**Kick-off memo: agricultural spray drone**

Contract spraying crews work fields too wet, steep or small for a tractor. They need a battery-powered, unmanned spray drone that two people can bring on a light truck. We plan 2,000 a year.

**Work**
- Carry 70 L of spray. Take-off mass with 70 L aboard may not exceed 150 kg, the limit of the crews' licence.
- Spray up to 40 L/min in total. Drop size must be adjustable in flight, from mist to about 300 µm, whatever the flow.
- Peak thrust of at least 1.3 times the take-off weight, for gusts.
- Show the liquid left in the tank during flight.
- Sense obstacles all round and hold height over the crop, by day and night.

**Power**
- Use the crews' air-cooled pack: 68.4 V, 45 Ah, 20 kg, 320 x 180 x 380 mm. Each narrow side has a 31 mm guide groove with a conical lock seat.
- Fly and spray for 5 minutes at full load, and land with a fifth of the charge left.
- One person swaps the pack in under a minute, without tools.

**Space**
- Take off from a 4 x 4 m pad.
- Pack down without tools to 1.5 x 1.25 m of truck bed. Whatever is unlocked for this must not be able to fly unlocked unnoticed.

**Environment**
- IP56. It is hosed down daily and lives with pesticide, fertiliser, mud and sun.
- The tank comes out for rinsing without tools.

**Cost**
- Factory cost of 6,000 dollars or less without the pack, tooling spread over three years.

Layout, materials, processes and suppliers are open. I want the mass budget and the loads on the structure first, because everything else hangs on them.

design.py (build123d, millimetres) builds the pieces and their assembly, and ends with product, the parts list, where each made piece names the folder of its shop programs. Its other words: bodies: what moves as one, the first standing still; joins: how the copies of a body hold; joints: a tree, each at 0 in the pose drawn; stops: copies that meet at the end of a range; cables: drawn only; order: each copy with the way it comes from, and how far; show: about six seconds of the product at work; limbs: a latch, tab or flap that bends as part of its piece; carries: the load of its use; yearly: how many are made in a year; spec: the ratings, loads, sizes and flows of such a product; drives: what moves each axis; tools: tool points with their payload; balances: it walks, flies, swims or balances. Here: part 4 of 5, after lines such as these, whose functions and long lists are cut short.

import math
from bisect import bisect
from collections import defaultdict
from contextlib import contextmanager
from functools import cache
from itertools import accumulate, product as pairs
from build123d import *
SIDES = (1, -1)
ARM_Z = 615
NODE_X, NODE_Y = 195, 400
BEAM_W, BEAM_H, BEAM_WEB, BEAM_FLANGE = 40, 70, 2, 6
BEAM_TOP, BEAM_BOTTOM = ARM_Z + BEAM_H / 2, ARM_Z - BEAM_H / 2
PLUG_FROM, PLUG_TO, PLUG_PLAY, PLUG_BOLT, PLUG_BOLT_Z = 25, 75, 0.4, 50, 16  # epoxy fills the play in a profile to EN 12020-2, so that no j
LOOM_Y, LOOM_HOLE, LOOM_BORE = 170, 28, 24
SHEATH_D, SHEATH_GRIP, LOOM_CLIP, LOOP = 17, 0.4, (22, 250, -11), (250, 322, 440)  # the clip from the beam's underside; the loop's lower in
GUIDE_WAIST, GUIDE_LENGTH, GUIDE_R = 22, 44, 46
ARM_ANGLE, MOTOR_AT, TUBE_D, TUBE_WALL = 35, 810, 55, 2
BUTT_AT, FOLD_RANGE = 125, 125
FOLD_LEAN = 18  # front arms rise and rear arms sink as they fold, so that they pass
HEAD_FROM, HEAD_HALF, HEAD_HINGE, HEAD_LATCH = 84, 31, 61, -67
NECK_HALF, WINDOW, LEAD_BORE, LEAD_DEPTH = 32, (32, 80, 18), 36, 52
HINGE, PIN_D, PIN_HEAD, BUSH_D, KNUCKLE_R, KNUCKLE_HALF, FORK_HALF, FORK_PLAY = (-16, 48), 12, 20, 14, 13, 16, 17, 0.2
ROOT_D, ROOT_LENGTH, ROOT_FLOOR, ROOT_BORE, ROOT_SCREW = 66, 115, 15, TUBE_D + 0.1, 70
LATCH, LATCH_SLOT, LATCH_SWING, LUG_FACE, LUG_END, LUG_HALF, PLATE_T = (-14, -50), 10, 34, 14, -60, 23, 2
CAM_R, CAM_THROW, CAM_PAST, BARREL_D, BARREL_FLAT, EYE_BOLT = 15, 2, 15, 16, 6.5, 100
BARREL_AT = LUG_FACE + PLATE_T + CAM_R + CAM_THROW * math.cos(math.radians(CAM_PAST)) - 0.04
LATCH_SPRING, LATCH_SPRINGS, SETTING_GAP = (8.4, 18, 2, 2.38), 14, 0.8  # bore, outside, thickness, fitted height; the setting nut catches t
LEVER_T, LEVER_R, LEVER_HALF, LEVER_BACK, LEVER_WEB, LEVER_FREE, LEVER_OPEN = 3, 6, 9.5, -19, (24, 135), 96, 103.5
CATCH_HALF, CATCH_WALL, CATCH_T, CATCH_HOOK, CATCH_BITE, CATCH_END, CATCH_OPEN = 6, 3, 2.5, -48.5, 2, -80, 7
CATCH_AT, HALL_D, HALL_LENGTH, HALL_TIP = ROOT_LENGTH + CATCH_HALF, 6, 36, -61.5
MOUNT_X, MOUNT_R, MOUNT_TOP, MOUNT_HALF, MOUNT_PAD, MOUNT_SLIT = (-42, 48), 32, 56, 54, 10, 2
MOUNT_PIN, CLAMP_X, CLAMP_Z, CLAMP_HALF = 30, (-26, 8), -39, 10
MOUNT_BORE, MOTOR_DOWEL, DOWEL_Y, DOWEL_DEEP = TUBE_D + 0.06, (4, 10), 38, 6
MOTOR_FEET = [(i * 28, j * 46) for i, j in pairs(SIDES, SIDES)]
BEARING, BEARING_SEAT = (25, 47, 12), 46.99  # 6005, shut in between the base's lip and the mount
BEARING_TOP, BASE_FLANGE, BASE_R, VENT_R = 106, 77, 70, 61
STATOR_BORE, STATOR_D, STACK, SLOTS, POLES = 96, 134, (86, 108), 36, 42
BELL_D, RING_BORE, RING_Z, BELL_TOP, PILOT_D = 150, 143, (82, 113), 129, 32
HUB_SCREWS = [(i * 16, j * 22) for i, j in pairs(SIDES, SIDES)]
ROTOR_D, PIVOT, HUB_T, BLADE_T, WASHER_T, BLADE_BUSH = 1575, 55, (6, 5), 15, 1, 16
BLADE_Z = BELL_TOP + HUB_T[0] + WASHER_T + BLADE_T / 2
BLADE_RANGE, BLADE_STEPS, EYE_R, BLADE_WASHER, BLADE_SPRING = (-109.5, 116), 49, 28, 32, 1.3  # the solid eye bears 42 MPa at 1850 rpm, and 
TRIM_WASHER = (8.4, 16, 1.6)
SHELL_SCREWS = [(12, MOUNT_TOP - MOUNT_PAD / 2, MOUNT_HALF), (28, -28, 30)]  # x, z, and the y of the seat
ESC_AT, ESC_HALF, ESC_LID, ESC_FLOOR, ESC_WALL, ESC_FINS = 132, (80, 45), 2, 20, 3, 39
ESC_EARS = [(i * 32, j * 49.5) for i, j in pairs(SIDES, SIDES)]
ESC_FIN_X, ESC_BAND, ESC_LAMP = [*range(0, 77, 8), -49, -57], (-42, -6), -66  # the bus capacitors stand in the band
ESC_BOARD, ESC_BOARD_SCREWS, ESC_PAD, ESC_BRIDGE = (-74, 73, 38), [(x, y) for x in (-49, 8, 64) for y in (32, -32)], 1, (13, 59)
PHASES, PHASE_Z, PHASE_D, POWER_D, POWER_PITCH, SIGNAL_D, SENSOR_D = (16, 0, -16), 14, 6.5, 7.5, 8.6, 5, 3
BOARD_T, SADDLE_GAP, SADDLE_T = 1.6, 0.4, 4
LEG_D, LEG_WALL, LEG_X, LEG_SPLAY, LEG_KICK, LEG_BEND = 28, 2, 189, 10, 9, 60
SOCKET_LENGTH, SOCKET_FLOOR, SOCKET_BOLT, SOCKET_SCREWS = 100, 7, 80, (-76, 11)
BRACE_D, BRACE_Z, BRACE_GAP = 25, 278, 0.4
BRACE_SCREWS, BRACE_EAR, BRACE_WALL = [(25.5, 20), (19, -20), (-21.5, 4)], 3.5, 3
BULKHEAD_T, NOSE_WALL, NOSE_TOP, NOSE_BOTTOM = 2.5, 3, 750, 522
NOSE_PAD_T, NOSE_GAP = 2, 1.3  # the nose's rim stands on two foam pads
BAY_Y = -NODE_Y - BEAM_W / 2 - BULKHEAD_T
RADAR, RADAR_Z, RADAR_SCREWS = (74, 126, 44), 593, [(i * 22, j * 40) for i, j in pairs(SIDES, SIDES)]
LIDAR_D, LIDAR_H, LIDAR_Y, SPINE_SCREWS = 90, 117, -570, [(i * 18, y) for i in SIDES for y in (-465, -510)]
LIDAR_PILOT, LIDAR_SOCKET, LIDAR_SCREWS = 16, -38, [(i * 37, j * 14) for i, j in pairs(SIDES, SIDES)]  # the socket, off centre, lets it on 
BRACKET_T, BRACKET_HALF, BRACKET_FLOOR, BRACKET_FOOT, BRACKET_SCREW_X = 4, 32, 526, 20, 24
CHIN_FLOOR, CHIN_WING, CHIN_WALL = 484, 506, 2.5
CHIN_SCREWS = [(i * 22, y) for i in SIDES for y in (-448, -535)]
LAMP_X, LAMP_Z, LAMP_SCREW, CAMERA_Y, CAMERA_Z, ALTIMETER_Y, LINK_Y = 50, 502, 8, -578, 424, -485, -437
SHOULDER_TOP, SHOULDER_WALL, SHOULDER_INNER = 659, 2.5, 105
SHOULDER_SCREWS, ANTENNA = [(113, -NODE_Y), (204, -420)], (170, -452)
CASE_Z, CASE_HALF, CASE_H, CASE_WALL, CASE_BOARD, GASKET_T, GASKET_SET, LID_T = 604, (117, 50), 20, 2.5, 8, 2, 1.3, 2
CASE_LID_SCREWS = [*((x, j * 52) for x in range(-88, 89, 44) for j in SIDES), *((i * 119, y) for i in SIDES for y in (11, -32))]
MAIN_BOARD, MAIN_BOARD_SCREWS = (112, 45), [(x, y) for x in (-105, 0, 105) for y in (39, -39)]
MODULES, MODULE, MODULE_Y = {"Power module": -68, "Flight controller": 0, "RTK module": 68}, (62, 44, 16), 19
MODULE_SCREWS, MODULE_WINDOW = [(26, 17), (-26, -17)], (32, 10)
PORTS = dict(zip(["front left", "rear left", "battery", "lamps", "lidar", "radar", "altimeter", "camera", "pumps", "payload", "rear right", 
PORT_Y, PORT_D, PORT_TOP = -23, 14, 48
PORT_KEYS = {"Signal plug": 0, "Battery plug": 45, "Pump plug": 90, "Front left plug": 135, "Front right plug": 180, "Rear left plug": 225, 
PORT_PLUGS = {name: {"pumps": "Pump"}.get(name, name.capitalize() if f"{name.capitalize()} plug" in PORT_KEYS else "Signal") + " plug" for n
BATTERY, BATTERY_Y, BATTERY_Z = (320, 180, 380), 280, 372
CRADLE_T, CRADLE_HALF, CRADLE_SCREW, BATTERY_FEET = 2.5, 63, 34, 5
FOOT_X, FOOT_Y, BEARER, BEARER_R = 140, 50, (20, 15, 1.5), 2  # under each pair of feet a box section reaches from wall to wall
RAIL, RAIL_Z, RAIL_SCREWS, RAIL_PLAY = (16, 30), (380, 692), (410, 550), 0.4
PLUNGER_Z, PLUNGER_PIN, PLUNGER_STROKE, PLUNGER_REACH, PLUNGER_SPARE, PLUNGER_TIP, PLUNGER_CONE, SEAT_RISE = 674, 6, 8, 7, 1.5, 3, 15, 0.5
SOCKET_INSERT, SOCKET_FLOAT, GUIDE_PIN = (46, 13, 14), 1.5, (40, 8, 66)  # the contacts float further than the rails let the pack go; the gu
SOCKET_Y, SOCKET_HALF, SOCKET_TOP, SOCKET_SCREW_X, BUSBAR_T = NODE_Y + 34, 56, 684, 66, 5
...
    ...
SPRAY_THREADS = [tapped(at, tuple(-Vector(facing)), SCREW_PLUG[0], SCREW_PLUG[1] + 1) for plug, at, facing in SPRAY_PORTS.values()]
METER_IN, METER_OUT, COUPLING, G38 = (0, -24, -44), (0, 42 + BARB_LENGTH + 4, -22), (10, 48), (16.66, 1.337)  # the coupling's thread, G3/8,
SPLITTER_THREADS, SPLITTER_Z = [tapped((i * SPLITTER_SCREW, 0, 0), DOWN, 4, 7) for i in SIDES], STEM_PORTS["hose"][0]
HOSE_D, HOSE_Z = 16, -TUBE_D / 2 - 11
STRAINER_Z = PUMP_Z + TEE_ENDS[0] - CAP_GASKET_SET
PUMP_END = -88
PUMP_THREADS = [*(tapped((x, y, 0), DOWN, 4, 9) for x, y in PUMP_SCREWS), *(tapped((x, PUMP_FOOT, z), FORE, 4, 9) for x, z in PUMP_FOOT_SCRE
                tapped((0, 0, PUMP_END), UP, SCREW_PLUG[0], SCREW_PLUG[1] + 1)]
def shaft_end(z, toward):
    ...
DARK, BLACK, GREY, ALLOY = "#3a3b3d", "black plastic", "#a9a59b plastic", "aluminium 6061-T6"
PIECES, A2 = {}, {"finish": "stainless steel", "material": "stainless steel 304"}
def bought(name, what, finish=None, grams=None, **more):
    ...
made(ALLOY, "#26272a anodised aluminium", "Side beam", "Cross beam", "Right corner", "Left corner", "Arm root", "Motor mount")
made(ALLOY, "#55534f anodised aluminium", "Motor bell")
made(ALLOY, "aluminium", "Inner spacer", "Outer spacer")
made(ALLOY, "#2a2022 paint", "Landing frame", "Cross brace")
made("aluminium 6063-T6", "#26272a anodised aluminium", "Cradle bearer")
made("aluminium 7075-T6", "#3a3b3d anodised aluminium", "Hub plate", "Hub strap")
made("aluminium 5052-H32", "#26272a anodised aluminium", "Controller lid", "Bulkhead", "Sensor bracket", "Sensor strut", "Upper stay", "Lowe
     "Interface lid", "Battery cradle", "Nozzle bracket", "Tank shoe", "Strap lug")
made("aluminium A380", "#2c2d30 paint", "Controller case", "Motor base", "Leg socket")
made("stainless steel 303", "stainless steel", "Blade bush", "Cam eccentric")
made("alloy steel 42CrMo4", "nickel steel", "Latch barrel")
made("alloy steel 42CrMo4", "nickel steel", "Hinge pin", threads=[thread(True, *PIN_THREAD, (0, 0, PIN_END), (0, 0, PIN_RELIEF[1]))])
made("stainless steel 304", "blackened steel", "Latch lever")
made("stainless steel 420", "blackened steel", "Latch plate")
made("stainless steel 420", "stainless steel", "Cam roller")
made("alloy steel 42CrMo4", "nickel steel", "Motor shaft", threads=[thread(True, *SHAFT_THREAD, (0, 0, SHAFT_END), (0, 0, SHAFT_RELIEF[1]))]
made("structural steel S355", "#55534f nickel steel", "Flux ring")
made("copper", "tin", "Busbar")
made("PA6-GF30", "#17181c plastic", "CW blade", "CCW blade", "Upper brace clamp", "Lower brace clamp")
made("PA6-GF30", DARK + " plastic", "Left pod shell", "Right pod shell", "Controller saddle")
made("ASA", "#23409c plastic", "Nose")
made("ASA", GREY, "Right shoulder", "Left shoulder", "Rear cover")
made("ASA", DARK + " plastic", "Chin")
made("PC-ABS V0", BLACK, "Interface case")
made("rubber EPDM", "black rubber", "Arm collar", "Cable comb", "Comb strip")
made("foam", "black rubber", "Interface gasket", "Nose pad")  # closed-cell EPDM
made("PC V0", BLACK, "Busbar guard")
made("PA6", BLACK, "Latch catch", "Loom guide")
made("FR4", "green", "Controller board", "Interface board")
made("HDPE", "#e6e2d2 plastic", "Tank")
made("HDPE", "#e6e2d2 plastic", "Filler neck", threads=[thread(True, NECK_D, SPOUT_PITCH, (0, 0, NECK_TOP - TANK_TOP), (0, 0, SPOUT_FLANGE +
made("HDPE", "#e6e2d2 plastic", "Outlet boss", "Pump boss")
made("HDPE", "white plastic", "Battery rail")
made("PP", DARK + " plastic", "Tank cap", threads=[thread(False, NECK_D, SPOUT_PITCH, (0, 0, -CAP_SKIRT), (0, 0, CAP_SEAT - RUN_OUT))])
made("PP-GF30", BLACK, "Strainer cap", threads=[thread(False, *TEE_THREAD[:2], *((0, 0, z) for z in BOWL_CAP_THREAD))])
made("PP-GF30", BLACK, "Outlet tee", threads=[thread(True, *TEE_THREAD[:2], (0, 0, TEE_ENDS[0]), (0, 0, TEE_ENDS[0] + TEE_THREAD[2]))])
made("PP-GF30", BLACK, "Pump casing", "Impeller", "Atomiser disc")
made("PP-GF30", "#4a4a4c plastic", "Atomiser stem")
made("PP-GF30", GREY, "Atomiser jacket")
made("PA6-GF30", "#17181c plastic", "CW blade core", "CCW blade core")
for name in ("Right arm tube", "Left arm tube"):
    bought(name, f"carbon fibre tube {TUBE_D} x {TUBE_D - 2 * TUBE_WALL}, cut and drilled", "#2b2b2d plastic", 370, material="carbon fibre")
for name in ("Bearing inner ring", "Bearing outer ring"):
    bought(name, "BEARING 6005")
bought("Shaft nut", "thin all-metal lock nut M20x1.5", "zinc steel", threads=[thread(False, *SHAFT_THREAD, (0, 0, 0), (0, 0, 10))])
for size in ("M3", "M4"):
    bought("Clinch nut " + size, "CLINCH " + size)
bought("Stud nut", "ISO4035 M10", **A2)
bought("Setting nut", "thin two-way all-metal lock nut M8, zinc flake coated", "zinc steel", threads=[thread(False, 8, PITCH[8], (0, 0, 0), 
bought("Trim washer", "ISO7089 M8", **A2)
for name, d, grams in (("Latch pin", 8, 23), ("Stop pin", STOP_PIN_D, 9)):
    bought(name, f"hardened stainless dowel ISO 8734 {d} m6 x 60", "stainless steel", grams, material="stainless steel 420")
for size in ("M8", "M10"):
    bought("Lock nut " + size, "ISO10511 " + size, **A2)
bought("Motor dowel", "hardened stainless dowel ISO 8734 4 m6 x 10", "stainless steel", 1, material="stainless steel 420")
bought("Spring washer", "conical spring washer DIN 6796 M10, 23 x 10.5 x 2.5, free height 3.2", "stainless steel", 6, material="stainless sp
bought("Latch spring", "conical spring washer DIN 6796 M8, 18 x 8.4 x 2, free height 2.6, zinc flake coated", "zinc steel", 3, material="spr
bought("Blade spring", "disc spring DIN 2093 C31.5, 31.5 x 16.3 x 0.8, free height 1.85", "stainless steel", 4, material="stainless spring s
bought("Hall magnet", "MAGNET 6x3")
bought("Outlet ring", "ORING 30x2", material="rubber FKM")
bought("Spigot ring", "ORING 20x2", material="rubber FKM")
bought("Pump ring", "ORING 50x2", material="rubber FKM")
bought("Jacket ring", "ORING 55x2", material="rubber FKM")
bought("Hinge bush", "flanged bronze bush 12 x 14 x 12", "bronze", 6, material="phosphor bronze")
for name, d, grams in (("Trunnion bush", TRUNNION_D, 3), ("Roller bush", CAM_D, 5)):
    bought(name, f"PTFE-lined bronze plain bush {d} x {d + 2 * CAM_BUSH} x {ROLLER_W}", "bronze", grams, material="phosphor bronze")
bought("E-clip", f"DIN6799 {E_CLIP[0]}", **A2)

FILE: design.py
bought("Eye bolt", f"eye bolt DIN 444 LB M8 x {EYE_BOLT}, A4-70", "stainless steel", 45, material="stainless steel 316", threads=[thread(True, 8, 1.25, (EYE_BOLT, 0, 0), (16, 0, 0))])
bought("Hall switch", f"Hall switch {HALL_D} x {HALL_LENGTH}, 5 V", BLACK, 4)
bought("Blade washer", f"acetal thrust washer {BLADE_BUSH} x {BLADE_WASHER} x {WASHER_T}", "white plastic", 1, material="acetal (POM)")
bought("Beam grommet", "rubber grommet 24 x 28 x 6", "black rubber", 3, material="rubber EPDM")
bought("Lid grommet", "rubber grommet 21 x 24 x 2", "black rubber", 2, material="rubber EPDM")
bought("Hinge grommet", f"rubber cable grip {SHEATH_D} x {LEAD_BORE} x 14", "black rubber", 13, material="rubber EPDM")
bought("Loom clip", f"rubber-lined P-clip DIN 3016, {SHEATH_D} x 15", "stainless steel", 11, material="stainless steel 304")
bought("Phase plug", "keyed three-pole plug and socket with 6 mm bullets, 150 A", BLACK, 24)
bought("Power plug", "insulated 7 mm bullet plug and socket, keyed by its pole, 150 A", BLACK, 9)
bought("Link plug", "sealed in-line six-pole plug and socket, keyed", BLACK, 5)
bought("Atomiser plug", "sealed in-line four-pole plug and socket, keyed, 48 V 10 A", BLACK, 6)
for name, what in zip(SCREW_PLUG_KEYS, ("four-pole, 48 V 10 A and data", "five-pole, load cell", "six-pole, 12 V and data", "one-pole, 68 V 40 A, keyed by its pole")):
    bought(name, f"sealed screw-locked plug M10 x 1 with its own key: {what}", BLACK, 6, threads=[thread(True, SCREW_PLUG[0], PITCH[SCREW_PLUG[0]], (0, 0, 0), (0, 0, -SCREW_PLUG[1]))])
bought("Rubber bobbin", "rubber-metal mount 10 x 10, M4 stud and M4 hole, 45 N/mm", "black rubber", 3, threads=[*threads([BOBBIN_THREAD]), thread(True, 4, PITCH[4], (0, 0, -BOBBIN[1]), (0, 0, -BOBBIN[1] - 10))])
bought("Plunger body", "sprung stainless index plunger M12 x 1.5, tapered pin 6, with a rest position: pulled and twisted, it stays out", "stainless steel", 16, threads=[thread(True, 12, PITCH[12], (0, 0, 0), (0, 0, -RAIL[0]))])
bought("Plunger pin", PIECES["Plunger body"]["bought"], BLACK, 14)
bought("Hose coupling", "quick hose coupling with shut-off in both halves, G3/8 to 13 mm tail", BLACK, 34, threads=[thread(True, *G38, (0, 0, 0), (0, 0, -COUPLING[0]))])
bought("Hose clamp", "ear clamp 17 on the hose's end", "stainless steel", 3, material="stainless steel 316")
bought("Small hose clamp", "ear clamp 14 on the hose's end", "stainless steel", 2, material="stainless steel 316")
bought("Cap gasket", "flat gasket 84 x 96.6 x 2", "black rubber", 7, material="rubber FKM")
bought("Strainer gasket", "flat gasket 30 x 37.5 x 2", "black rubber", 1.5, material="rubber FKM")
bought("Lead potting", "polyurethane potting compound", "black rubber", 2, material="TPU")
bought("Stem gland", "silicone cable grommet 5 x 8", "black rubber", 0.5, material="silicone")
bought("Phase gland", "silicone cable grommet 6.5 x 8", "#b98b80 rubber", 0.5, material="silicone")
bought("Stator", "frameless brushless motor 134 x 22, 36 slots 42 poles, 68 V 10 kW peak", "copper", 1300)
bought("Magnet ring", PIECES["Stator"]["bought"], "nickel", 260)
bought("Thermal pad", "two-part thermal gap filler, 4 W/mK, 46 x 76 x 1", "#8fa3b8 rubber", 11, material="silicone")  # dispensed as a paste, it flows to the board and cures, and needs no pressure
bought("Arm lamp", "LED position lamp 12 V 1 W, sealed", "#e0666c plastic", 8)
bought("Lidar", "360 degree dome lidar 12 V 8 W", GREY, 380, threads=threads(LIDAR_THREADS))
bought("Front radar", "77 GHz obstacle radar 12 V 6 W", "#17150f plastic", 330, threads=threads(RADAR_THREADS))
bought("Rear radar", "77 GHz rear radar 12 V 3 W", BLACK, 110, threads=threads(TAIL_RADAR_THREADS))
bought("Altimeter", "radar altimeter 12 V 2 W", BLACK, 70, threads=threads(ALTIMETER_THREADS))
bought("Headlamp", "LED spot lamp 12 V 5 W, sealed", "white plastic", 22, threads=threads(LAMP_THREADS))
bought("Antenna", "RTK helix antenna post", GREY, 65, threads=[thread(True, 10, 1.5, (0, 0, 0), (0, 0, -10))])
bought("Link antenna", "2.4 GHz link antenna with tube clip, 50 ohm lead and SMA plug", BLACK, 28)
bought("Camera mount", "one-axis gimbal camera with tilt motor, 12 V 4 W", "#4b4036 plastic", 110, threads=threads(CAMERA_THREADS))
bought("Camera", PIECES["Camera mount"]["bought"], "#4b4036 plastic", 120)
bought("Power module", "sealed power module with key pin, 68 V to 12 V 8 A", "#26272a paint", 85)
bought("Flight controller", "sealed flight controller module with key pin, damped IMU and radio, 12 V 4 W", "#26272a paint", 75)
bought("RTK module", "sealed two-antenna RTK module with key pin, 12 V 2 W", "#26272a paint", 65)
bought("Module socket", "board-to-board socket, 2 x 11 poles at 2.54, 3 A a pole", BLACK, 3)
for name, code in zip(PORT_KEYS, "ABCDEFG"):
    bought(name, f"sealed six-pole board socket with keyed plug, key code {code}", {"A": "#d9a521", "B": "#c0281e", "C": "#2f9e5b"}.get(code, "#2f8fd0") + " plastic", 7)
bought("Battery", "lithium battery pack 68.4 V 45 Ah, air cooled, with protection, fuse, thermistor and power switch", "#44464a plastic", 20000, material="PC-ABS V0")
bought("Battery socket", f"two-pole blind-mate battery socket 600 A with guide pins, floating {SOCKET_FLOAT} each way, with data contacts and an outlet fused at 5 A", BLACK, 220, threads=threads(SOCKET_THREADS))
bought("Socket insert", PIECES["Battery socket"]["bought"], BLACK, 150)
bought("Cable lug", "crimp cable lug 16 mm2 M5", "tin", 9, material="copper")
bought("Fuse holder", "sealed bolt-down fuse holder with cover, and its fuse, 40 A 125 V DC", BLACK, 60)
bought("Load cell", "planar load cell 50 kg with relieved tongue", "aluminium", 100, threads=threads([CELL_THREAD]))
bought("Load button", "domed load button 24, M8", "stainless steel", 15, material="stainless steel 304", threads=[thread(True, 8, PITCH[8], (0, 0, 0), (0, 0, -SHOE_T - 8))])
bought("Tank strap", "polyester webbing strap 25 wide, with two flat hooks and a side-release buckle", BLACK, 70)
bought("Spray module", "sealed spray module: 68 V to 48 V 50 A converter, valve drivers, weighing inputs, isolated CAN", "#26272a paint", 600, threads=threads(SPRAY_THREADS))
bought("Flow valve", "electromagnetic flow meter with solenoid shut-off valve 48 V, 25 L/min", BLACK, 260, threads=[thread(False, *G38, METER_IN, (*METER_IN[:2], METER_IN[2] + COUPLING[0] + 2))])
bought("Hose tee", "hose tee 13 x 10 x 10 with foot", BLACK, 22, threads=threads(SPLITTER_THREADS))
bought("Hose clip", "double hose clip 55 x 16", BLACK, 6, material="PA6")
bought("Tank vent", f"push-in tank breather valve, neck {VENT_NECK} x {VENT_GROOVE}", "black rubber", 4, material="rubber FKM")
bought("Strainer", f"thimble strainer 25 x {STRAINER_H}, 50 mesh", "stainless steel", 22, material="stainless steel 316")
bought("Tank valve", "sprung snap-in valve cartridge 24 with FKM seals, opened by its stem", "white plastic", 8, material="acetal (POM)")
bought("Pump motor", "sealed brushless pump motor with foot, shaft seal, driver and opto-coupled speed input, 48 V 250 W", "#232326 paint", 660, threads=threads(PUMP_THREADS))
bought("Pump shaft", PIECES["Pump motor"]["bought"], "stainless steel", 28, threads=threads(shaft_end(IMPELLER_Z + 4.5, 1)))
bought("Atomiser motor", "liquid-cooled brushless atomiser motor with driver, 48 V 370 W", "#8d8a84 paint", 320,
       threads=[thread(False, DRIP_THREAD[0], PITCH[10], (JACKET_FEED, 0, -STEM), (JACKET_FEED, 0, -STEM - DRIP_THREAD[1] - 1))])
bought("Drip valve", "anti-drip diaphragm check valve, opens at 0.2 bar, M10 x 1 with seal to 10 mm tail", BLACK, 9, threads=[thread(True, DRIP_THREAD[0], PITCH[10], (0, 0, 0), (0, 0, -DRIP_THREAD[1]))])
bought("Atomiser shaft", PIECES["Atomiser motor"]["bought"], "stainless steel", 45, threads=threads(shaft_end(DISC_Z + 4.5, -1)))


# ---- Assembly, in its order

places, bodies, joins, joints, stops, drives, cables, order = defaultdict(list), defaultdict(list, frame=[]), [], [], [], [], [], []
bench, spigots, limbs = [order], [], []


def copy_of(piece, place, body):
    places[piece].append(place)
    bodies[body].append(f"{piece}-{len(places[piece])}")
    return bodies[body][-1]


def put(piece, place, body="frame", side=UP, travel=60, onto=(), join=None, **step):
    """Adds a copy, which comes from that side of its own frame."""
    name = copy_of(piece, place, body)
    bench[-1].append({"put": [name], **({"from": way(place, *side), "travel": travel, **step} if bench[-1] else {})})
    joins.extend([name, other, join] for other in onto)
    return name


@contextmanager
def group(name, side, travel):
    """What is built aside, and then put in as one."""
    bench.append([])
    yield
    steps = bench.pop()
    bench[-1] += [{"group": name, "steps": steps}, {"put": ["@" + name], "from": side, "travel": travel}]


def seat(place, point, direction=UP):
    return place * Location(Plane(point, z_dir=direction))


def screw(standard, d, length, place, body="frame"):  # those in tapped metal go in with thread-locker, which no join lists
    size = f"{'' if standard == 'TAPPING' else 'M'}{d}x{length}"
    name = f"{dict(ISO4762='Cap', ISO7380='Button', TAPPING='Tapping')[standard]} screw {size}"
    bought(name, f"{standard} {size}", **A2)
    return put(name, place, body, travel=length + 2)


def bolt(standard, d, length, place, grip, body="frame"):
    """A screw with a lock nut behind the grip."""
    name = screw(standard, d, length, place, body)
    bought(f"Lock nut M{d}", f"ISO10511 M{d}", **A2)
    put(f"Lock nut M{d}", place * Pos(0, 0, -grip) * Rot(180, 0, 0), body, travel=length - grip + 2)
    return name


def hinge(name, on, moves, place, axis=UP, **more):
    joints.append({"name": name, "type": "hinge", "on": on, "moves": moves, "at": spot(place, 0, 0, 0), "axis": way(place, *axis), **more})


def drive(joint, by, rated, peak, speed):
    drives.append({"joint": joint, "by": by, "rated": rated, "peak": peak, "speed": speed, "brake": False})


class Station:
    """The frames of one corner and its arm."""

    def __init__(self, name, i, j, azimuth):
        self.name, self.i, self.j, self.hand = name, i, j, "Right" if i > 0 else "Left"
        self.arm, self.rotor, self.spin = name + " arm", name + " rotor", i * j
        self.heading = math.degrees(math.atan2(j * sin(ARM_ANGLE), i * cos(ARM_ANGLE)))
        node, flip = Pos(i * NODE_X, j * NODE_Y, ARM_Z), Rot(180 * (i * j > 0), 0, 0)
        self.corner, self.along = node * Rot(180 * (j > 0), 0, 0), node * Rot(0, 0, self.heading)
        self.tube = self.along * Pos(BUTT_AT, 0, 0) * flip
        self.root, self.top = self.tube * Rot(i * FOLD_LEAN, 0, 0), -i * j  # top: the sense of the root's z
        self.pod = self.along * Pos(MOTOR_AT, 0, 0)
        self.esc = self.pod * flip * Pos(-ESC_AT, -TUBE_D / 2, 0) * Rot(90, 0, 0)
        self.azimuth, self.hub = azimuth, self.pod * Rot(0, 0, azimuth - self.heading)
        self.leg = Pos(i * LEG_X, j * NODE_Y, BEAM_BOTTOM) * Rot(0, 0, 180 * (i < 0)) * UPRIGHT.inverse()
        self.shelf = self.pod * Pos(-ESC_AT, 0, 0) * Rot(0, 0, 180 * (i * j > 0))
        self.nozzles = [self.shelf * Pos(k * NOZZLE_PITCH / 2, 0, SHELF_Z) * Rot(0, 0, 180 * (k > 0)) for k in SIDES]


stations = [Station(name, *values) for name, values in STATIONS.items()]
HERE = Location()


def build_frame_end(j):
    beam = put("Cross beam", Pos(0, j * NODE_Y, ARM_Z))
    for s in stations:
        if s.j == j:
            s.corner_copy = put(s.hand + " corner", s.corner, side=(s.i, 0, 0), onto=[beam], join="glue")
            for k in SIDES:
                bolt("ISO7380", 6, 50, seat(HERE, (s.i * (NODE_X - PLUG_BOLT), j * (NODE_Y - BEAM_W / 2), ARM_Z + k * PLUG_BOLT_Z), (0, -j, 0)), BEAM_W)


def build_frame():
    """The plugs are bonded and bolted in a squaring jig."""
    build_frame_end(-1)
    beams = {}
    for i in SIDES:
        beam = beams[i] = put("Side beam", Pos(i * NODE_X, 0, ARM_Z), side=AFT)
        for j in SIDES:
            put("Beam grommet", Pos(i * NODE_X, j * LOOM_Y, BEAM_BOTTOM), side=DOWN, travel=12, onto=[beam], join="snap")
    with group("rear of the frame", AFT, 60):
        build_frame_end(1)
    joins.extend([s.corner_copy, beams[s.i], "glue"] for s in stations)
    for s, k in pairs(stations, SIDES):
        bolt("ISO7380", 6, 50, seat(HERE, (s.i * (NODE_X - BEAM_W / 2), s.j * (NODE_Y - PLUG_BOLT), ARM_Z + k * PLUG_BOLT_Z), (-s.i, 0, 0)), BEAM_W)


def build_landing_gear():
    for s in stations:
        put("Leg socket", s.leg, side=DOWN)
        screw("ISO4762", 8, 20, seat(s.leg, (0, 0, -SOCKET_FLOOR), DOWN))
        for j in SIDES:
            screw("ISO4762", 6, 12, seat(s.leg * UPRIGHT, (SOCKET_SCREWS[0], j * SOCKET_SCREWS[1], -SOCKET_FLANGE), DOWN))
    frames = {s.i: put("Landing frame", Pos(0, NODE_Y, 0) * s.leg, side=DOWN, travel=SOCKET_LENGTH) for s in stations if s.j < 0}
    for s in stations:
        bolt("ISO7380", 5, 45, seat(s.leg, (0, s.i * s.j * SOCKET_SEAT, -SOCKET_BOLT), (0, s.i * s.j, 0)), 2 * SOCKET_SEAT)
    for j in (-1, 1):
        place = Location(Plane((0, j * BRACE_Y, BRACE_Z), x_dir=AFT, z_dir=RIGHT))
        if j < 0:
            with group("front brace", FORE, 60):
                brace = put("Cross brace", place)
                put("Link antenna", place, travel=BRACE_HALF + 20, onto=[brace], join="clamp")
        else:
            brace = put("Cross brace", place, side=RIGHT)
        for s in stations:
            if s.j == j:
                inward, up = Vector(-s.i, 0, 0), Vector(way(s.leg, 0, -s.i * j * sin(LEG_KICK), cos(LEG_KICK)))
                joint = Location(Plane((s.i * BRACE_X, j * BRACE_Y, BRACE_Z), x_dir=inward, z_dir=inward.cross(up)))
                for half, side in (("Upper", UP), ("Lower", DOWN)):
                    put(half + " brace clamp", joint, side=side, travel=30, onto=[frames[s.i], brace], join="clamp")
                for x, y in BRACE_SCREWS:
                    screw("TAPPING", 4.2, 16, joint * Pos(x, y, BRACE_GAP + BRACE_EAR))


BAY, BUSBAR_FACE = Pos(0, BATTERY_Y, CRADLE_FLOOR), SOCKET_Y + BUSBAR_T

def build_battery_bay():
    with group("cradle", UP, 380):
        cradle = put("Battery cradle", Pos(0, BATTERY_Y, 0))
        for x, y in SPRAY_SCREWS + METER_SCREWS:
            put("Clinch nut M4", BAY * Pos(x, y, CRADLE_T), travel=5, onto=[cradle], join="press")
        for j in SIDES:
            put("Cradle bearer", BAY * Pos(0, j * FOOT_Y, CRADLE_T + BEARER[1] / 2), travel=20, onto=[cradle], join="glue")
        put("Spray module", BAY, side=DOWN)
        for i in SIDES:
            valve = BAY * Pos(i * METER_X, 0, 0)
            name = put("Flow valve", valve, side=DOWN)
            coupling = put("Hose coupling", seat(valve, METER_IN, DOWN), travel=12)
            spigots.extend([(coupling, seat(valve, METER_IN, DOWN) * Pos(0, 0, COUPLING[1])), (name, seat(valve, METER_OUT, AFT))])
        for x, y in SPRAY_SCREWS + METER_SCREWS:
            screw("ISO4762", 4, 10, seat(BAY, (x, y, -4), DOWN))
        for plug, at, facing in SPRAY_PORTS.values():
            put(plug, seat(BAY, at, facing), travel=8)
    for x, y, d in CRADLE_EARS:
        screw("ISO7380", 6, 10, Pos(x, BATTERY_Y + y, BEAM_TOP + CRADLE_T))
    for i in SIDES:
        rail = Pos(i * (CRADLE_X - CRADLE_T), BATTERY_Y, 0) * Rot(0, 0, 180 * (i < 0))
        put("Battery rail", rail, side=LEFT)
        for z in RAIL_SCREWS:
            screw("TAPPING", 4.2, 13, seat(rail, (CRADLE_T, 0, z), RIGHT))
    for i, y in pairs(SIDES, CELL_Y):
        cell = Pos(i * NODE_X, y, BEAM_TOP) * Rot(0, 0, 180 * (i < 0))
        put("Load cell", cell)
        for j in SIDES:
            screw("ISO7380", 5, 20, cell * Pos(0, j * CELL_SCREW, CELL_T))
        put("Tank shoe", cell * Pos(CELL_X - NODE_X, 0, SHOE_Z))
        put("Load button", cell * Pos(CELL_X - NODE_X, 0, SHOE_Z + SHOE_T), travel=16)
    for i in SIDES:
        lug = Pos(i * NODE_X, STRAP_Y, BEAM_TOP) * Rot(0, 0, 180 * (i < 0))
        put("Strap lug", lug)
        for j in SIDES:
            screw("ISO4762", 5, 8, lug * Pos(0, j * STRAP_SCREW, STRAP_LUG_T))
    put("Fuse holder", Pos(0, NODE_Y, BEAM_BOTTOM), side=DOWN, travel=30)
    for i in SIDES:
        screw("ISO4762", 4, 10, seat(HERE, (i * FUSE_SCREW_X, NODE_Y, BEAM_BOTTOM - FUSE_EAR), DOWN))
    blades = put("Battery socket", Pos(0, NODE_Y, BEAM_TOP))
    bench[-1][-1]["put"].append(copy_of("Socket insert", Pos(0, NODE_Y, BEAM_TOP), "frame"))
    guard = put("Busbar guard", TAIL * Pos(0, 0, -GUARD_T), travel=30, onto=[blades], join="glue")
    put("Comb strip", Pos(0, TAIL.position.Y, COMB_Z), side=AFT, onto=[guard], join="glue")
    for i in SIDES:
        screw("ISO4762", 5, 14, Pos(i * SOCKET_SCREW_X, NODE_Y, BEAM_TOP + 8))
        put("Busbar", Location(Plane((0, BUSBAR_FACE if i > 0 else SOCKET_Y, 0), x_dir=(i, 0, 0), z_dir=(0, -i, 0))), side=(0, 0, -i))
        for x, z in BUSBAR_STUDS:
            screw("ISO4762", 6, 12, seat(HERE, (i * x, BUSBAR_FACE, z), AFT))
        for x, z in BUSBAR_LUGS:
            lug = Pos(i * x, BUSBAR_FACE - TAIL.position.Y, z) * TAIL
            put("Cable lug", lug)
            screw("ISO4762", 5, 8, lug * Pos(0, 0, 2))
    with group("tail", AFT, 60):
        cover = put("Rear cover", TAIL, onto=[guard], join="glue")
        put("Cable comb", Pos(0, TAIL.position.Y, COMB_Z), side=FORE, onto=[cover], join="glue")
        put("Rear radar", TAIL * Pos(0, TAIL_RADAR_Z, TAIL_DEPTH))
        for h in TAIL_RADAR_THREADS:
            screw("ISO4762", 3, 8, seat(TAIL, (h["at"][0], TAIL_RADAR_Z, TAIL_DEPTH - TAIL_WALL), DOWN))
    for x, z in BAY_BOLTS:
        bolt("ISO4762", 4, 50, TAIL * Pos(x, z, 3), BEAM_W + GUARD_T + 3)


def build_motor(s):
    pod, arm, rotor = s.pod, s.arm, s.rotor
    base = put("Motor base", pod, arm)
    stator = put("Stator", pod, arm, onto=[base], join="press")
    inner = []
    for z in (BEARING_TOP - BEARING[2], MOUNT_TOP):
        outer = put("Bearing outer ring", pod * Pos(0, 0, z), arm, DOWN, onto=[base], join="press")
        inner.append(copy_of("Bearing inner ring", pod * Pos(0, 0, z), rotor))
        bench[-1][-1]["put"] = [outer, inner[-1]]
        if z > MOUNT_TOP:
            put("Outer spacer", pod * Pos(0, 0, z - SPACER), arm, DOWN)
            put("Inner spacer", pod * Pos(0, 0, z - SPACER), rotor, DOWN)
    with group(s.name + " bell", UP, 80):
        bell = put("Motor bell", s.hub, rotor)
        shaft = put("Motor shaft", s.hub, rotor, travel=90, onto=[bell], join="press")
        flux = put("Flux ring", s.hub, rotor, DOWN, onto=[bell], join="glue")
        magnets = put("Magnet ring", s.hub, rotor, DOWN, onto=[flux], join="glue")
    joins.extend([shaft, name, "press"] for name in inner)
    put("Shaft nut", s.hub * Pos(0, 0, MOUNT_TOP - 10), rotor, DOWN, 20)
    hinge(rotor, arm, rotor, pod * Pos(0, 0, STACK[0]), (0, 0, s.spin))
    drive(rotor, [stator, magnets], 30, 46, 1850 * 6)  # direct; four rotors lift 1.5 times the take-off weight at their peak


def build_controller(s):
    esc, arm = s.esc, s.arm
    case = put("Controller case", esc, arm)
    put("Arm lamp", esc * Pos(ESC_LAMP, 0, ESC_FLOOR + ESC_WALL), arm, onto=[case], join="glue")
    for y in PHASES:
        put("Phase gland", seat(esc, (ESC_HALF[0] - (PHASE_Z - ESC_LID - 5.5) * tan(1.5), y, PHASE_Z), RIGHT), arm, travel=10, onto=[case], join="snap")
    put("Thermal pad", esc * Pos(0, 0, ESC_FLOOR - ESC_PAD), arm, DOWN, onto=[case], join="glue")
    board = esc * Pos(0, 0, ESC_FLOOR - ESC_PAD) * Rot(180, 0, 0)
    put("Controller board", board, arm)
    for x, y in ESC_BOARD_SCREWS:
        screw("ISO4762", 3, 8, board * Pos(x, y, BOARD_T), arm)
    lid = put("Controller lid", esc, arm, DOWN, onto=[case], join="glue")  # a bead of sealant under the four screws; the controller is changed as a whole
    grommet = put("Lid grommet", esc, arm, DOWN, 10, [lid], "snap")
    put("Lead potting", esc, arm, DOWN, 10, [grommet], "glue", in_place="poured")


def build_nozzles(s):
    put("Nozzle bracket", s.shelf, s.arm)
    shelf = s.shelf * Pos(0, 0, SHELF_Z)
    tee = put("Hose tee", shelf, s.arm, DOWN)
    for clamp, end, direction in (("Hose clamp", (0, 26), AFT), ("Small hose clamp", (32, 0), RIGHT), ("Small hose clamp", (-32, 0), LEFT)):
        put(clamp, seat(shelf, (*end, SPLITTER_Z), direction), s.arm, travel=BARB_LENGTH + 2, onto=[tee], join="clamp")
    for k, nozzle in enumerate(s.nozzles):
        disc = f"{s.name} atomiser {k + 1}"
        with group(disc, DOWN, 30):
            motor = put("Atomiser motor", nozzle, s.arm)
            shaft = copy_of("Atomiser shaft", nozzle, disc)
            bench[-1][-1]["put"].append(shaft)
            valve = put("Drip valve", nozzle * Pos(JACKET_FEED, 0, -STEM), s.arm, travel=10)
            put("Small hose clamp", nozzle * Pos(JACKET_FEED, 0, FEED_TIP), s.arm, travel=BARB_LENGTH + 2, onto=[valve], join="clamp")
            put("Jacket ring", nozzle * Pos(0, 0, JACKET_TOP - 2.35), s.arm, DOWN, 120)
            put("Atomiser jacket", nozzle, s.arm, DOWN, 120)
            stem, z = put("Atomiser stem", nozzle, s.arm), STEM_PORTS["lead"][0]
            put("Stem gland", seat(nozzle, (STEM_BORE / 2 + STEM_WALL - (STEM + z) * tan(0.6), 0, z), RIGHT), s.arm, travel=10, onto=[stem], join="snap")
            for x, y in JACKET_SCREWS:
                screw("TAPPING", 2.9, 16, nozzle * Pos(x, y, STEM_FLANGE - STEM), s.arm)
            for x, y in BOBBINS:
                put("Rubber bobbin", nozzle * Pos(x, y, 0), s.arm, travel=12)
            put("Atomiser disc", nozzle, disc, DOWN, 20)
            screw("ISO7380", 4, 12, seat(nozzle, (0, 0, DISC_Z), DOWN), disc)
        hinge(disc, s.arm, disc, nozzle * Pos(0, 0, JACKET_TOP - 50), DOWN)
        drive(disc, [motor, shaft], 0.25, 0.4, 14000 * 6)  # top speed for the finest mist, at which the full 10 L/min takes 0.19 N m
    for x, y, d in SHELF_HOLES:
        screw("ISO7380", 4, 8, s.shelf * Pos(x, y, SHELF_Z + SHELF_T), s.arm)


CLIPS_AT, PHASE_PLUGS_AT, PLUGS_AT, PLUG_PITCH = (205, 345), -22, -90, 11
ATOMISER_PLUGS = {k: (BUTT_AT + sum(CLIPS_AT) / 2, 14.5 * k, HOSE_Z + 5) for k in SIDES}
INLINE_PLUGS = [*(("Power plug", k * PLUG_PITCH / 2, TUBE_D / 2 + 8) for k in SIDES), ("Link plug", 0, TUBE_D / 2 - 1)]  # they draw out through the tube's side with the controller


def build_arm(s):
    arm, pod = s.arm, s.pod
    s.root_copy = put("Arm root", s.root, arm)
    s.plate = put("Latch plate", s.root * Location(Plane.YZ.offset(LUG_FACE)), arm, travel=10, onto=[s.root_copy], join="glue")
    s.bushes = {k: put("Hinge bush", seat(s.root, (*HINGE, k * KNUCKLE_HALF), (0, 0, k)), arm, travel=20, onto=[s.root_copy], join="press") for k in SIDES}
    put("Hinge grommet", seat(s.root, (0.5, 0, 0), LEFT), arm, travel=20, onto=[s.root_copy], join="glue")
    tube = put(s.hand + " arm tube", s.tube, arm, RIGHT, 110, [s.root_copy], "glue")
    for k in SIDES:
        screw("ISO7380", 6, 10, seat(s.root, (ROOT_SCREW, 0, k * ROOT_PAD), (0, 0, k)), arm)
    collar = s.root * Pos(CATCH_AT, 0, 0) * Rot(0, 180 * (s.top < 0), 0) * Location(Plane.YZ)  # its finger lies on top
    catch = put("Latch catch", collar, arm, (0, 0, s.top), MOTOR_AT - ROOT_LENGTH, [tube], "glue")
    put("Hall switch", seat(s.root, (CATCH_AT, HALL_TIP, 0), FORE), arm, travel=HALL_LENGTH + 4, onto=[catch], join="glue")
    limbs.append({"name": s.name + " catch", "of": catch, "box": [[CATCH_END - 1, 8, -CATCH_HALF - 1], [1 - CATCH_R, 20, CATCH_HALF + 1]],
                  "at": spot(collar, 1 - CATCH_R, CATCH_FINGER + CATCH_T / 2, 0), "axis": way(collar, *DOWN), "range": [0, CATCH_OPEN]})
    for x in CLIPS_AT * (s.j > 0):
        put("Hose clip", s.along * Pos(BUTT_AT + x, 0, 0) * Location(Plane.YZ), arm, travel=MOTOR_AT - x, onto=[tube], join="clamp")
    put("Arm collar", seat(pod, (-ESC_AT - ESC_HALF[0] - 0.3, 0, 0), LEFT), arm, DOWN, 290, [tube], "glue")
    for plug, y, depth in INLINE_PLUGS:
        put(plug, s.esc * Pos(PLUGS_AT, y, -depth) * Location(Plane.YZ), arm, travel=ESC_AT + 170)
    with group(s.name + " drive", way(pod, *RIGHT), 100):
        mount = put("Motor mount", pod, arm)
        for j in SIDES:
            put("Motor dowel", pod * Pos(0, j * DOWEL_Y, MOUNT_TOP - DOWEL_DEEP), arm, travel=10, onto=[mount], join="press")
        with group(s.name + " motor", UP, 30):
            build_motor(s)
        for x, y in MOTOR_FEET:
            screw("ISO4762", 6, 20, seat(pod, (x, y, MOUNT_TOP - MOUNT_PAD), DOWN), arm)
    joins.append([mount, tube, "clamp"])
    bolt("ISO4762", 5, 75, seat(pod, (MOUNT_PIN, -s.top * MOUNT_R, 0), (0, -s.top, 0)), 2 * MOUNT_R, arm)
    for x in CLAMP_X:
        screw("ISO4762", 6, 20, seat(pod, (x, -CLAMP_HALF, CLAMP_Z), FORE), arm)
    with group(s.name + " controller", way(s.esc, *UP), 60):
        build_controller(s)
    put("Controller saddle", s.esc, arm, DOWN, 70, [tube], "clamp")
    if s.j > 0:
        with group(s.name + " nozzles", DOWN, 40):
            build_nozzles(s)
        for at in ATOMISER_PLUGS.values():
            put("Atomiser plug", s.along * Pos(*at) * Location(Plane.YZ), arm, FORE, 30)
    for x, y in ESC_EARS:
        shelf = SHELF_T * (s.j > 0 and y * s.top < 0)
        screw("ISO7380", 5, 20 if shelf else 16, seat(s.esc, (x, y, -SADDLE_GAP - SADDLE_T - shelf), DOWN), arm)
    put("Phase plug", pod * Pos(PHASE_PLUGS_AT, -s.top * (TUBE_D / 2 + PHASE_Z), 0) * Location(Plane.YZ), arm, (-s.top, 0, 0), 30)
    for hand, j in (("Left", 1), ("Right", -1)):
        put(hand + " pod shell", pod, arm, (0, j, 0), 90)
        for x, z, y in SHELL_SCREWS:
            screw("ISO4762", 4, 10, seat(pod, (x, j * (y + 3), z), (0, j, 0)), arm)


def springs_in_series(piece, high, count, place, body):
    """Disc springs that face each other in turn, the last with its crown outward. Gives the seat of their nut."""
    for k in range(count):
        upright = (count - k) % 2
        put(piece, place * Pos(0, 0, high * (k + 1 - upright)) * Rot(180 * (1 - upright), 0, 0), body, UP if upright else DOWN, 20 + high * (count - k))
    return place * Pos(0, 0, count * high)


def fit_roller(name, side, lever):
    """An eccentric with its roller and their bushes, on a trunnion of the barrel."""
    cam = side * Pos(-CAM_THROW, 0, LEVER_HALF)
    with group(name + " on its eccentric", way(side, *UP), 25):
        eccentric = put("Cam eccentric", cam, lever)
        put("Trunnion bush", cam * Pos(CAM_THROW, 0, ROLLER_AT), lever, travel=15, onto=[eccentric], join="press")
        with group(name, way(side, *DOWN), 18):
            roller = put("Cam roller", cam * Pos(0, 0, ROLLER_AT), lever)
            put("Roller bush", cam * Pos(0, 0, ROLLER_AT), lever, travel=15, onto=[roller], join="press")
    return roller


def fit_arm(s):
    swing, lever, fold, catch = s.name + " latch bolt", s.name + " latch lever", s.name + " fold", s.name + " catch"
    put("Loom guide", seat(s.root, (-0.5 - GUIDE_LENGTH / 2, 0, 0), RIGHT), travel=GUIDE_LENGTH + 4, onto=[s.corner_copy], join="glue")
    clip = Pos(s.i * NODE_X, s.j * LOOM_CLIP[1], BEAM_BOTTOM) * Rot(0, 0, 180 * (s.i < 0))
    put("Loom clip", clip, side=DOWN, travel=20)
    screw("ISO4762", 5, 8, seat(clip, (0, 0, -1.6), DOWN))
    with group(s.arm, way(s.root, *RIGHT), 40):
        build_arm(s)
    pin, under = (seat(s.root, (*HINGE, z), (0, 0, k * s.i)) for z, k in ((0, 1), (-s.i * HEAD_HALF, -1)))
    put("Hinge pin", pin, travel=90)
    put("Lock nut M10", springs_in_series("Spring washer", HINGE_SPRING[-1], 3, under, "frame"), travel=20)
    eye, barrel = s.root * Pos(*LATCH), s.root * Pos(BARREL_AT, LATCH[1], 0)
    with group(s.name + " latch", way(s.root, *FORE), 40):
        cam = put("Latch lever", barrel, lever)
        put("Hall magnet", seat(barrel, (CATCH_AT - BARREL_AT, LEVER_BACK + LEVER_T, 0), AFT), lever, travel=30, onto=[cam], join="glue")
        trunnions = put("Latch barrel", barrel, swing, travel=2 * BARREL_END)
        rollers = []
        for k in SIDES:
            side = barrel * Rot(0, 0, CAM_PAST) * Rot(180 * (k < 0), 0, 0)
            rollers.append(fit_roller(f"{s.name} roller {k}", side, lever))
            put("E-clip", side * Pos(0, 0, CLIP_AT), swing, LEFT, 15, [trunnions], "snap")
        with group(swing, way(eye, *LEFT), 70):
            eye_bolt = put("Eye bolt", eye, swing)
            put("Setting nut", seat(barrel, (-BARREL_FLAT - SETTING_GAP, 0, 0), LEFT), swing, DOWN, 70)
        put("Lock nut M8", springs_in_series("Latch spring", LATCH_SPRING[-1], LATCH_SPRINGS, seat(barrel, (BARREL_FLAT, 0, 0), RIGHT), swing), swing, travel=20)
    put("Latch pin", eye * Pos(0, 0, -30), side=(0, 0, s.i), travel=70, onto=[s.corner_copy], join="press")
    stop = put("Stop pin", s.root * Pos(*STOP_PIN, -30), side=(0, 0, s.i), travel=70, onto=[s.corner_copy], join="press")
    along = s.spin * ((s.heading - s.azimuth + 90) % 180 - 90)
    hinge(swing, "frame", swing, eye, DOWN, range=[0, LATCH_SWING], after={catch: CATCH_OPEN, lever: LEVER_FREE}, holds_by=[rollers[0], s.plate])
    hinge(lever, swing, lever, barrel, DOWN, range=[0, LEVER_OPEN], after={catch: CATCH_OPEN}, holds_by=[rollers[1], s.plate])
    hinge(fold, "frame", s.arm, s.root * Pos(*HINGE), range=[0, FOLD_RANGE], after={catch: CATCH_OPEN, lever: LEVER_FREE, swing: LATCH_SWING, s.rotor: along}, holds_by=[s.bushes[-s.i], s.corner_copy])
    stops.extend({"joint": joint, "at": at, "between": pair} for joint, at, pair in (
        (fold, 0, [s.root_copy, s.corner_copy]), (fold, FOLD_RANGE, [s.root_copy, s.corner_copy]), (swing, LATCH_SWING, [eye_bolt, stop]), (lever, 0, [cam, s.root_copy]), (lever, LEVER_OPEN, [cam, s.plate])))


def fit_rotor(s):
    hub, rotor, blades, hand = s.hub, s.rotor, [], "CCW blade" if s.spin > 0 else "CW blade"
    with group(s.name + " propeller", UP, 30):
        put("Hub plate", hub * Pos(0, 0, BELL_TOP), rotor)
        pivots = [hub * Rot(0, 0, turn) * Pos(PIVOT, 0, 0) for turn in (0, 180)]
        for k, pivot in enumerate(pivots):
            blade = f"{s.name} blade {k + 1}"
            screw("ISO7380", 8, 45, seat(pivot, (0, 0, BELL_TOP), DOWN), rotor)
            put("Blade bush", pivot * Pos(0, 0, BELL_TOP + HUB_T[0]), rotor)
            put("Blade washer", pivot * Pos(0, 0, BELL_TOP + HUB_T[0]), rotor)
            with group(blade, UP, 30):
                core = put(hand + " core", pivot * Pos(0, 0, BLADE_Z), blade)
                blades.append(put(hand, pivot * Pos(0, 0, BLADE_Z), blade, onto=[core], join="overmould"))
            washer = put("Blade washer", pivot * Pos(0, 0, BLADE_Z + BLADE_T / 2), rotor)
            put("Blade spring", pivot * Pos(0, 0, BLADE_Z + BLADE_T / 2 + WASHER_T), rotor)
            hinge(blade, rotor, blade, pivot * Pos(0, 0, BLADE_Z), (0, 0, s.spin), range=BLADE_RANGE, holds_by=[washer, blades[k]])
        strap = BLADE_Z + BLADE_T / 2 + WASHER_T + BLADE_SPRING
        put("Hub strap", hub * Pos(0, 0, strap), rotor)
        for pivot in pivots:
            put("Trim washer", pivot * Pos(0, 0, strap + HUB_T[1]), rotor, travel=20)
            put("Lock nut M8", pivot * Pos(0, 0, strap + HUB_T[1] + TRIM_WASHER[2]), rotor, travel=20)
    for x, y in HUB_SCREWS:  # the folded blades stop on these heads
        head, k = screw("ISO4762", 6, 18, hub * Pos(x, y, BELL_TOP + HUB_T[0]), rotor), int(x < 0)
        stops.append({"joint": f"{s.name} blade {k + 1}", "at": BLADE_RANGE[x * y * s.spin > 0], "between": [blades[k], head]})


CASE = Pos(0, BAY_Y, CASE_Z) * FRONT
LID = CASE * Pos(0, 0, CASE_H + GASKET_SET)
CAMERA = Pos(0, CAMERA_Y, CAMERA_Z)


def build_interface():
    put("Interface case", CASE)
    deck = CASE * Pos(0, 0, CASE_BOARD + 1)
    with group("interface board", FORE, 30):
        board = put("Interface board", deck)
        for name, x in PORTS.items():
            put(PORT_PLUGS[name], deck * Pos(x, PORT_Y, BOARD_T), onto=[board], join="solder")
        for x in MODULES.values():
            put("Module socket", deck * Pos(x, MODULE_Y, BOARD_T), onto=[board], join="solder")
    for x, y in MAIN_BOARD_SCREWS:
        screw("TAPPING", 2.9, 8, deck * Pos(x, y, BOARD_T))
    put("Interface gasket", LID * Pos(0, 0, -GASKET_T))
    with group("interface lid", FORE, 40):
        lid = put("Interface lid", LID)
        for x, y, d in LID_NUTS:
            put("Clinch nut M3", seat(LID, (x, y, 0), DOWN), travel=5, onto=[lid], join="press")
    for x, y in CASE_LID_SCREWS:
        screw("TAPPING", 2.9, 13, LID * Pos(x, y, LID_T))
    for name, x in MODULES.items():
        put(name, LID * Pos(x, MODULE_Y, LID_T))
        for u, v in MODULE_SCREWS:
            screw("ISO4762", 3, 8, LID * Pos(x + u, MODULE_Y + v, LID_T + 4))


def build_nose():
    with group("nose frame", FORE, 40):
        bulkhead = put("Bulkhead", Pos(0, BAY_Y + BULKHEAD_T, 0) * FRONT)
        for i in SIDES:
            put("Nose pad", Pos(0, BAY_Y - NOSE_PAD_T * (i < 0), 0) * Rot(0, 0, 180 * (i < 0)) * FRONT, side=(0, 0, i), travel=10, onto=[bulkhead], join="glue")
        with group("interface unit", FORE, 30):
            build_interface()
        with group("sensor bracket", FORE, 60):
            put("Sensor bracket", HERE)
            put("Front radar", Pos(0, WEB_Y, RADAR_Z) * FRONT)
            put("Sensor strut", HERE, side=RIGHT, travel=70)
            for x, z in RADAR_SCREWS:
                screw("ISO4762", 4, 12 if z < 0 else 10, seat(HERE, (x, WEB_Y + BRACKET_T + STAY_T * (z < 0), RADAR_Z + z), AFT))
        for name in STAYS:
            put(name.capitalize(), HERE, side=AFT, travel=20)
        for x, z in FOOT_SCREWS:
            grip = STAY_T + BULKHEAD_T + BRACKET_T + STAY_T * (z > ARM_Z)
            bolt("ISO4762", 4, 20 if z > ARM_Z else 16, seat(HERE, (x, STAY_Y + STAY_T / 2, z), AFT), grip)
    for (line, halves, (x, size)), i in pairs(STAYS.values(), SIDES):
        k = math.copysign(1, line[-1][1] - ARM_Z)
        screw("ISO4762", size, 10, seat(HERE, (i * x, -NODE_Y, ARM_Z + k * (BEAM_H / 2 + STAY_T)), (0, 0, k)))
    for x, y in CASE_EARS:
        bolt("ISO4762", 4, 55, CASE * Pos(x, y, 3), BEAM_W + BULKHEAD_T + 3)
    with group("chin", DOWN, 40):
        put("Chin", HERE)
        for i in SIDES:
            put("Headlamp", LAMP_SEAT * Pos(i * LAMP_X, 0, 0), travel=20)
            for k in SIDES:
                screw("ISO4762", 3, 8, seat(LAMP_SEAT, (i * LAMP_X + k * LAMP_SCREW, 0, -CHIN_WALL), DOWN))
        put("Altimeter", Pos(0, ALTIMETER_Y, CHIN_FLOOR), side=DOWN)
        mount = put("Camera mount", Pos(0, CAMERA_Y, CHIN_FLOOR), side=DOWN)
        bench[-1][-1]["put"].append(camera := copy_of("Camera", CAMERA, "camera"))
        for (y, half), i in pairs(CHIN_UNITS.values(), SIDES):
            screw("ISO4762", 3, 8, Pos(i * half, y, CHIN_FLOOR + CHIN_WALL))
    hinge("camera tilt", "frame", "camera", CAMERA, RIGHT, range=[-15, 90])
    drive("camera tilt", [mount, camera], 0.1, 0.2, 90)
    for x, y in CHIN_SCREWS:
        screw("ISO4762", 4, 8, seat(HERE, (x, y, BRACKET_FLOOR - 3), DOWN))
    with group("nose", FORE, 240):  # it comes off with its lidar
        put("Nose", HERE)
        put("Lidar", LIDAR_SEAT, travel=20)
        for x, y in LIDAR_SCREWS:
            screw("ISO4762", 4, 10, seat(LIDAR_SEAT, (x, y, -NOSE_WALL), DOWN))
    for x, y in SPINE_SCREWS:
        screw("ISO7380", 4, 8, SPINE * Pos(x, y - BAY_Y, 0))
    for i in SIDES:
        with group(f"shoulder {i}", UP, 170):
            put("Right shoulder" if i > 0 else "Left shoulder", HERE)
            put("Antenna", Pos(i * ANTENNA[0], ANTENNA[1], SHOULDER_TOP), travel=20)
            put("Stud nut", seat(HERE, (i * ANTENNA[0], ANTENNA[1], SHOULDER_TOP - SHOULDER_WALL), DOWN), travel=12)
        for x, y in SHOULDER_SCREWS:
            screw("ISO4762", 4, 10, Pos(i * x, y, BEAM_TOP + 3))


OUTLET, TEE = seat(HERE, (0, OUTLET_Y, TANK_SUMP), DOWN), Pos(0, OUTLET_Y, PUMP_Z)
PUMPS = {name: Location(Plane((i * PUMP_X, OUTLET_Y - PUMP_INLET, PUMP_Z), x_dir=(-i, 0, 0), z_dir=AFT)) for name, i in (("right pump", 1), ("left pump", -1))}


def build_pump(name, pump):
    casing, upright = put("Pump casing", pump), pump * Rot(0, 0, 180 * (pump.position.X < 0))
    spigots.append((casing, pump * Pos(PUMP_OUTLET, 0, OUTLET_TOP)))
    put("Spigot ring", seat(pump, (SPIGOT_END - SPIGOT_DEEP + sum(SPIGOT_GLAND) / 2, 0, PUMP_INLET), RIGHT), travel=12)
    with group(name + " motor", FORE, 30):
        motor = put("Pump motor", upright)
        bench[-1][-1]["put"].append(shaft := copy_of("Pump shaft", pump, name))
        put("Bus plug", seat(pump, (0, 0, PUMP_END), DOWN), travel=8)
        put("Pump ring", pump * Pos(0, 0, 2.35), travel=20)
        put("Impeller", pump, name, travel=20)
        screw("ISO7380", 4, 10, pump * Pos(0, 0, IMPELLER_Z + 7), name)
    for x, y in PUMP_SCREWS:
        screw("ISO4762", 4, 12, pump * Pos(x, y, CASING_T))
    hinge(name, "frame", name, pump)
    drive(name, [motor, shaft], 0.25, 0.4, 9000 * 6)

def build_tank():
    tank = put("Tank", HERE)
    joins.extend([tank, f"Tank shoe-{k + 1}", "rests"] for k in range(len(places["Tank shoe"])))  # it drops in between the beams, and lifts out for rinsing
    put("Filler neck", Pos(*NECK, TANK_TOP), travel=10, onto=[tank], join="weld")
    boss = put("Outlet boss", OUTLET, travel=10, onto=[tank], join="weld")
    for x, y in PUMP_BOSSES:
        put("Pump boss", Pos(x, y, TANK_SUMP - PUMP_BOSS_H), side=DOWN, travel=10, onto=[tank], join="weld")
    put("Tank valve", Pos(0, OUTLET_Y, TANK_SUMP + TANK_WALL), side=DOWN, travel=40, onto=[boss], join="snap")
    put("Outlet ring", OUTLET * Pos(0, 0, sum(OUTLET_GROOVE[1:]) / 2), travel=15)
    with group("pump set", DOWN, 30):
        put("Outlet tee", TEE)
        for name, pump in PUMPS.items():
            with group(name, way(pump, *LEFT), 20):
                build_pump(name, pump)
        put("Pump plate", Pos(0, 0, PUMP_PLATE_Z), travel=30)
        for x, y in PUMP_FEET:
            screw("ISO4762", 4, 10, Pos(x, y, PUMP_PLATE_Z + PUMP_PLATE_T))
    for x, y in PUMP_BOSSES:
        screw("TAPPING", 4.2, 16, seat(HERE, (x, y, PUMP_PLATE_Z), DOWN))
    put("Strainer", Pos(0, OUTLET_Y, STRAINER_Z), side=DOWN, travel=STRAINER_H + 5)
    put("Strainer gasket", Pos(0, OUTLET_Y, STRAINER_Z), side=DOWN, travel=10)
    put("Strainer cap", TEE * Pos(0, 0, TEE_ENDS[0]), side=DOWN, travel=20)
    top = Pos(*NECK, NECK_TOP + CAP_GASKET_SET - CAP_SEAT)
    put("Cap gasket", top * Pos(0, 0, CAP_SEAT - CAP_GASKET_T), travel=10)
    cap = put("Tank cap", top, travel=40)
    put("Tank vent", top * Pos(0, 0, CAP_TOP), travel=12, onto=[cap], join="snap")


def fit_battery():
    """Each plunger is pulled and stays out; both hands are then free for the handle."""
    pack, pulled = Pos(0, BATTERY_Y, BATTERY_Z), {}
    battery = put("Battery", pack, "battery", travel=360)
    for name, i in (("right plunger", 1), ("left plunger", -1)):
        place = seat(HERE, (i * (CRADLE_X - CRADLE_T), BATTERY_Y, PLUNGER_Z), (i, 0, 0))
        body = put("Plunger body", place, travel=RAIL[0] + 8)
        bench[-1][-1]["put"].append(pin := copy_of("Plunger pin", place, name))
        joints.append({"name": name, "type": "slide", "on": "frame", "moves": name, "at": spot(place, 0, 0, 0), "axis": (i, 0, 0), "range": [0, PLUNGER_STROKE], "holds_by": [pin, body]})
        stops.extend({"joint": name, "at": at, "between": [pin, other]} for at, other in ((0, battery), (PLUNGER_STROKE, body)))
        pulled[name] = PLUNGER_STROKE
    joints.append({"name": "battery", "type": "slide", "on": "frame", "moves": "battery", "at": spot(pack, 0, 0, 150), "axis": UP, "range": [0, RAIL_Z[1] - BATTERY_Z + 10], "after": pulled, "comes_out": True, "holds_by": "hand"})
    stops.append({"joint": "battery", "at": 0, "between": [battery, "Cradle bearer-1"]})


build_frame()
build_landing_gear()
build_battery_bay()
for station in stations:
    fit_arm(station)
build_nose()
with group("tank", UP, 560):
    build_tank()
put("Tank strap", Pos(0, STRAP_Y, 0), onto=["Strap lug-1", "Strap lug-2"], join="snap")  # it is unbuckled by hand to lift the tank out
for copy, place in spigots:
    put("Hose clamp", place, travel=BARB_LENGTH + 2, onto=[copy], join="clamp")
for station in stations:
    fit_rotor(station)
fit_battery()



RED, BLACK_LEAD, PHASE_LEAD, HOSE = "#a8281e rubber", "black rubber", "#b98b80 rubber", "#3c3c3a rubber"
SMALL_HOSE_D, SLACK_R, SLACK_X = 13, 21.5, range(135, 366, 23)
LUG_END_Z, SPRAY_Z = BUSBAR_LUGS[0][1] - 28, CRADLE_FLOOR + SPRAY_MID
PORT_Z, PORT_END = CASE_Z + PORT_Y, BAY_Y - PORT_TOP
SHEATH_X, SHEATH_Y, SHEATH_Z = NODE_X + LOOM_CLIP[0], LOOM_CLIP[1] - 18, BEAM_BOTTOM + LOOM_CLIP[2]  # where the sheath begins


def route(d, *corners):
    """A lead's way through corners, each a point of the frame or (body, point), with bends of three diameters."""
    corners = [(c[0], Vector(c[1])) if isinstance(c[0], str) else ("frame", Vector(c)) for c in corners]
    ways = [(b[1] - a[1]).normalized() for a, b in zip(corners, corners[1:])]
    through = [(*corners[0], ways[0])]
    for (body, p), a, b in zip(corners[1:], ways, ways[1:]):
        run = 3.1 * d * tan(a.get_angle(b) / 2)
        through += [(body, p - a * run, a), (body, p + b * run, b)] if run > 1 else [(body, p, b)]
    return [*through, (*corners[-1], ways[-1])]


def lay(d, finish, through):
    cables.append({"d": d, "finish": finish, "through": [[body, [round(v, 2) for v in p], [round(v, 4) for v in w]] for body, p, w in through]})


def cable(d, finish, *corners):
    lay(d, finish, route(d, *corners))


def on(body, place, *points):
    return [(body, spot(place, *p)) for p in points]


def sided(i, *points, j=1):
    return [(i * x, j * y, z) for x, y, z in points]


def sheath(s):
    """From the clip on the side beam round the loop, up through the corner's window and the guide, and into the root."""
    (x, y, z), bend = LOOP, spot(s.along, WINDOW[0] + 16, 0, 0)
    return route(SHEATH_D, *sided(s.i, (SHEATH_X, SHEATH_Y, SHEATH_Z), (SHEATH_X, y, SHEATH_Z), LOOP, (x, abs(bend[1]), z), j=s.j), bend,
                 spot(s.root, HINGE[0], 0, 0), *on(s.arm, s.root, (0, 0, 0), (2 * ROOT_FLOOR, 0, 0)))


def into_arm(s, d, finish, plug, beside, *corners):
    """A lead through corners to the sheath, along it beside its middle, and on to its plug. Loose turns in the tube let the plugs draw out with the controller."""
    (name, y, depth), offset, inside = INLINE_PLUGS[plug], Vector(beside), []
    for body, p, heading in sheath(s):
        before = inside[-1][2] if inside else heading
        offset -= (before + heading) * (offset.dot(heading) / (1 + before.dot(heading)))
        inside.append((body, p + offset, heading))
    u, v, z = spot(s.along.inverse(), *inside[-1][1])
    turns = [(BUTT_AT + x, *polar(SLACK_R - 2 * (d < POWER_D), math.degrees(math.atan2(z, v)) + 90 * k * s.i)) for k, x in enumerate(SLACK_X, 1)]
    tube = route(d, *on(s.arm, s.along, (u, v, z), (u + 20, v, z), (BUTT_AT + ROOT_LENGTH - 15, 2 * v, 2 * z), *turns), *on(s.arm, s.esc, (PLUGS_AT - 40, y, -depth), (PLUGS_AT - PLUG_CORE, y, -depth)))
    lay(d, finish, route(d, *corners, inside[0][:2])[:-1] + inside + tube[1:])


def to_board(s, plug, end_x, end_y, high):
    """From a plug in the tube to the controller's board."""
    name, y, depth = INLINE_PLUGS[plug]
    return on(s.arm, s.esc, (PLUGS_AT + PLUG_CORE, y, -depth), (PLUGS_AT + 30, y, -depth), (end_x, end_y, -depth), (end_x, end_y, ESC_FLOOR - ESC_PAD - BOARD_T - high))


def in_beam(i, x, inward):
    """Through a side beam from its rear grommet to its front one."""
    y, z = LOOM_Y - inward, BEAM_BOTTOM - 24 - inward
    return sided(i, (NODE_X + x, y, z), (NODE_X + x, y, ARM_Z - inward), (NODE_X + x, -y, ARM_Z - inward), (NODE_X + x, -y, z))


def to_port(name, *corners, turn=20):
    return [*corners, (PORTS[name], PORT_END - turn, PORT_Z), (PORTS[name], PORT_END, PORT_Z)]


def to_nose(name, i, x, lane):
    """From a side beam's front grommet, inside the leg socket and under the cross beam to a port."""
    y = PORT_END - 18 - 6 * lane
    return to_port(name, *sided(i, (NODE_X + x - 14, -338 - 6 * lane, 566), (126 - 7 * lane, -372, 536), (126 - 7 * lane, y, 536)), turn=18 + 6 * lane)


def spray_port(*name):
    """Where a lead leaves its plug on the spray module."""
    plug, at, facing = SPRAY_PORTS[name if name[1:] else name[0]]
    return spot(seat(BAY, at, facing), 0, 0, SCREW_PLUG[2])
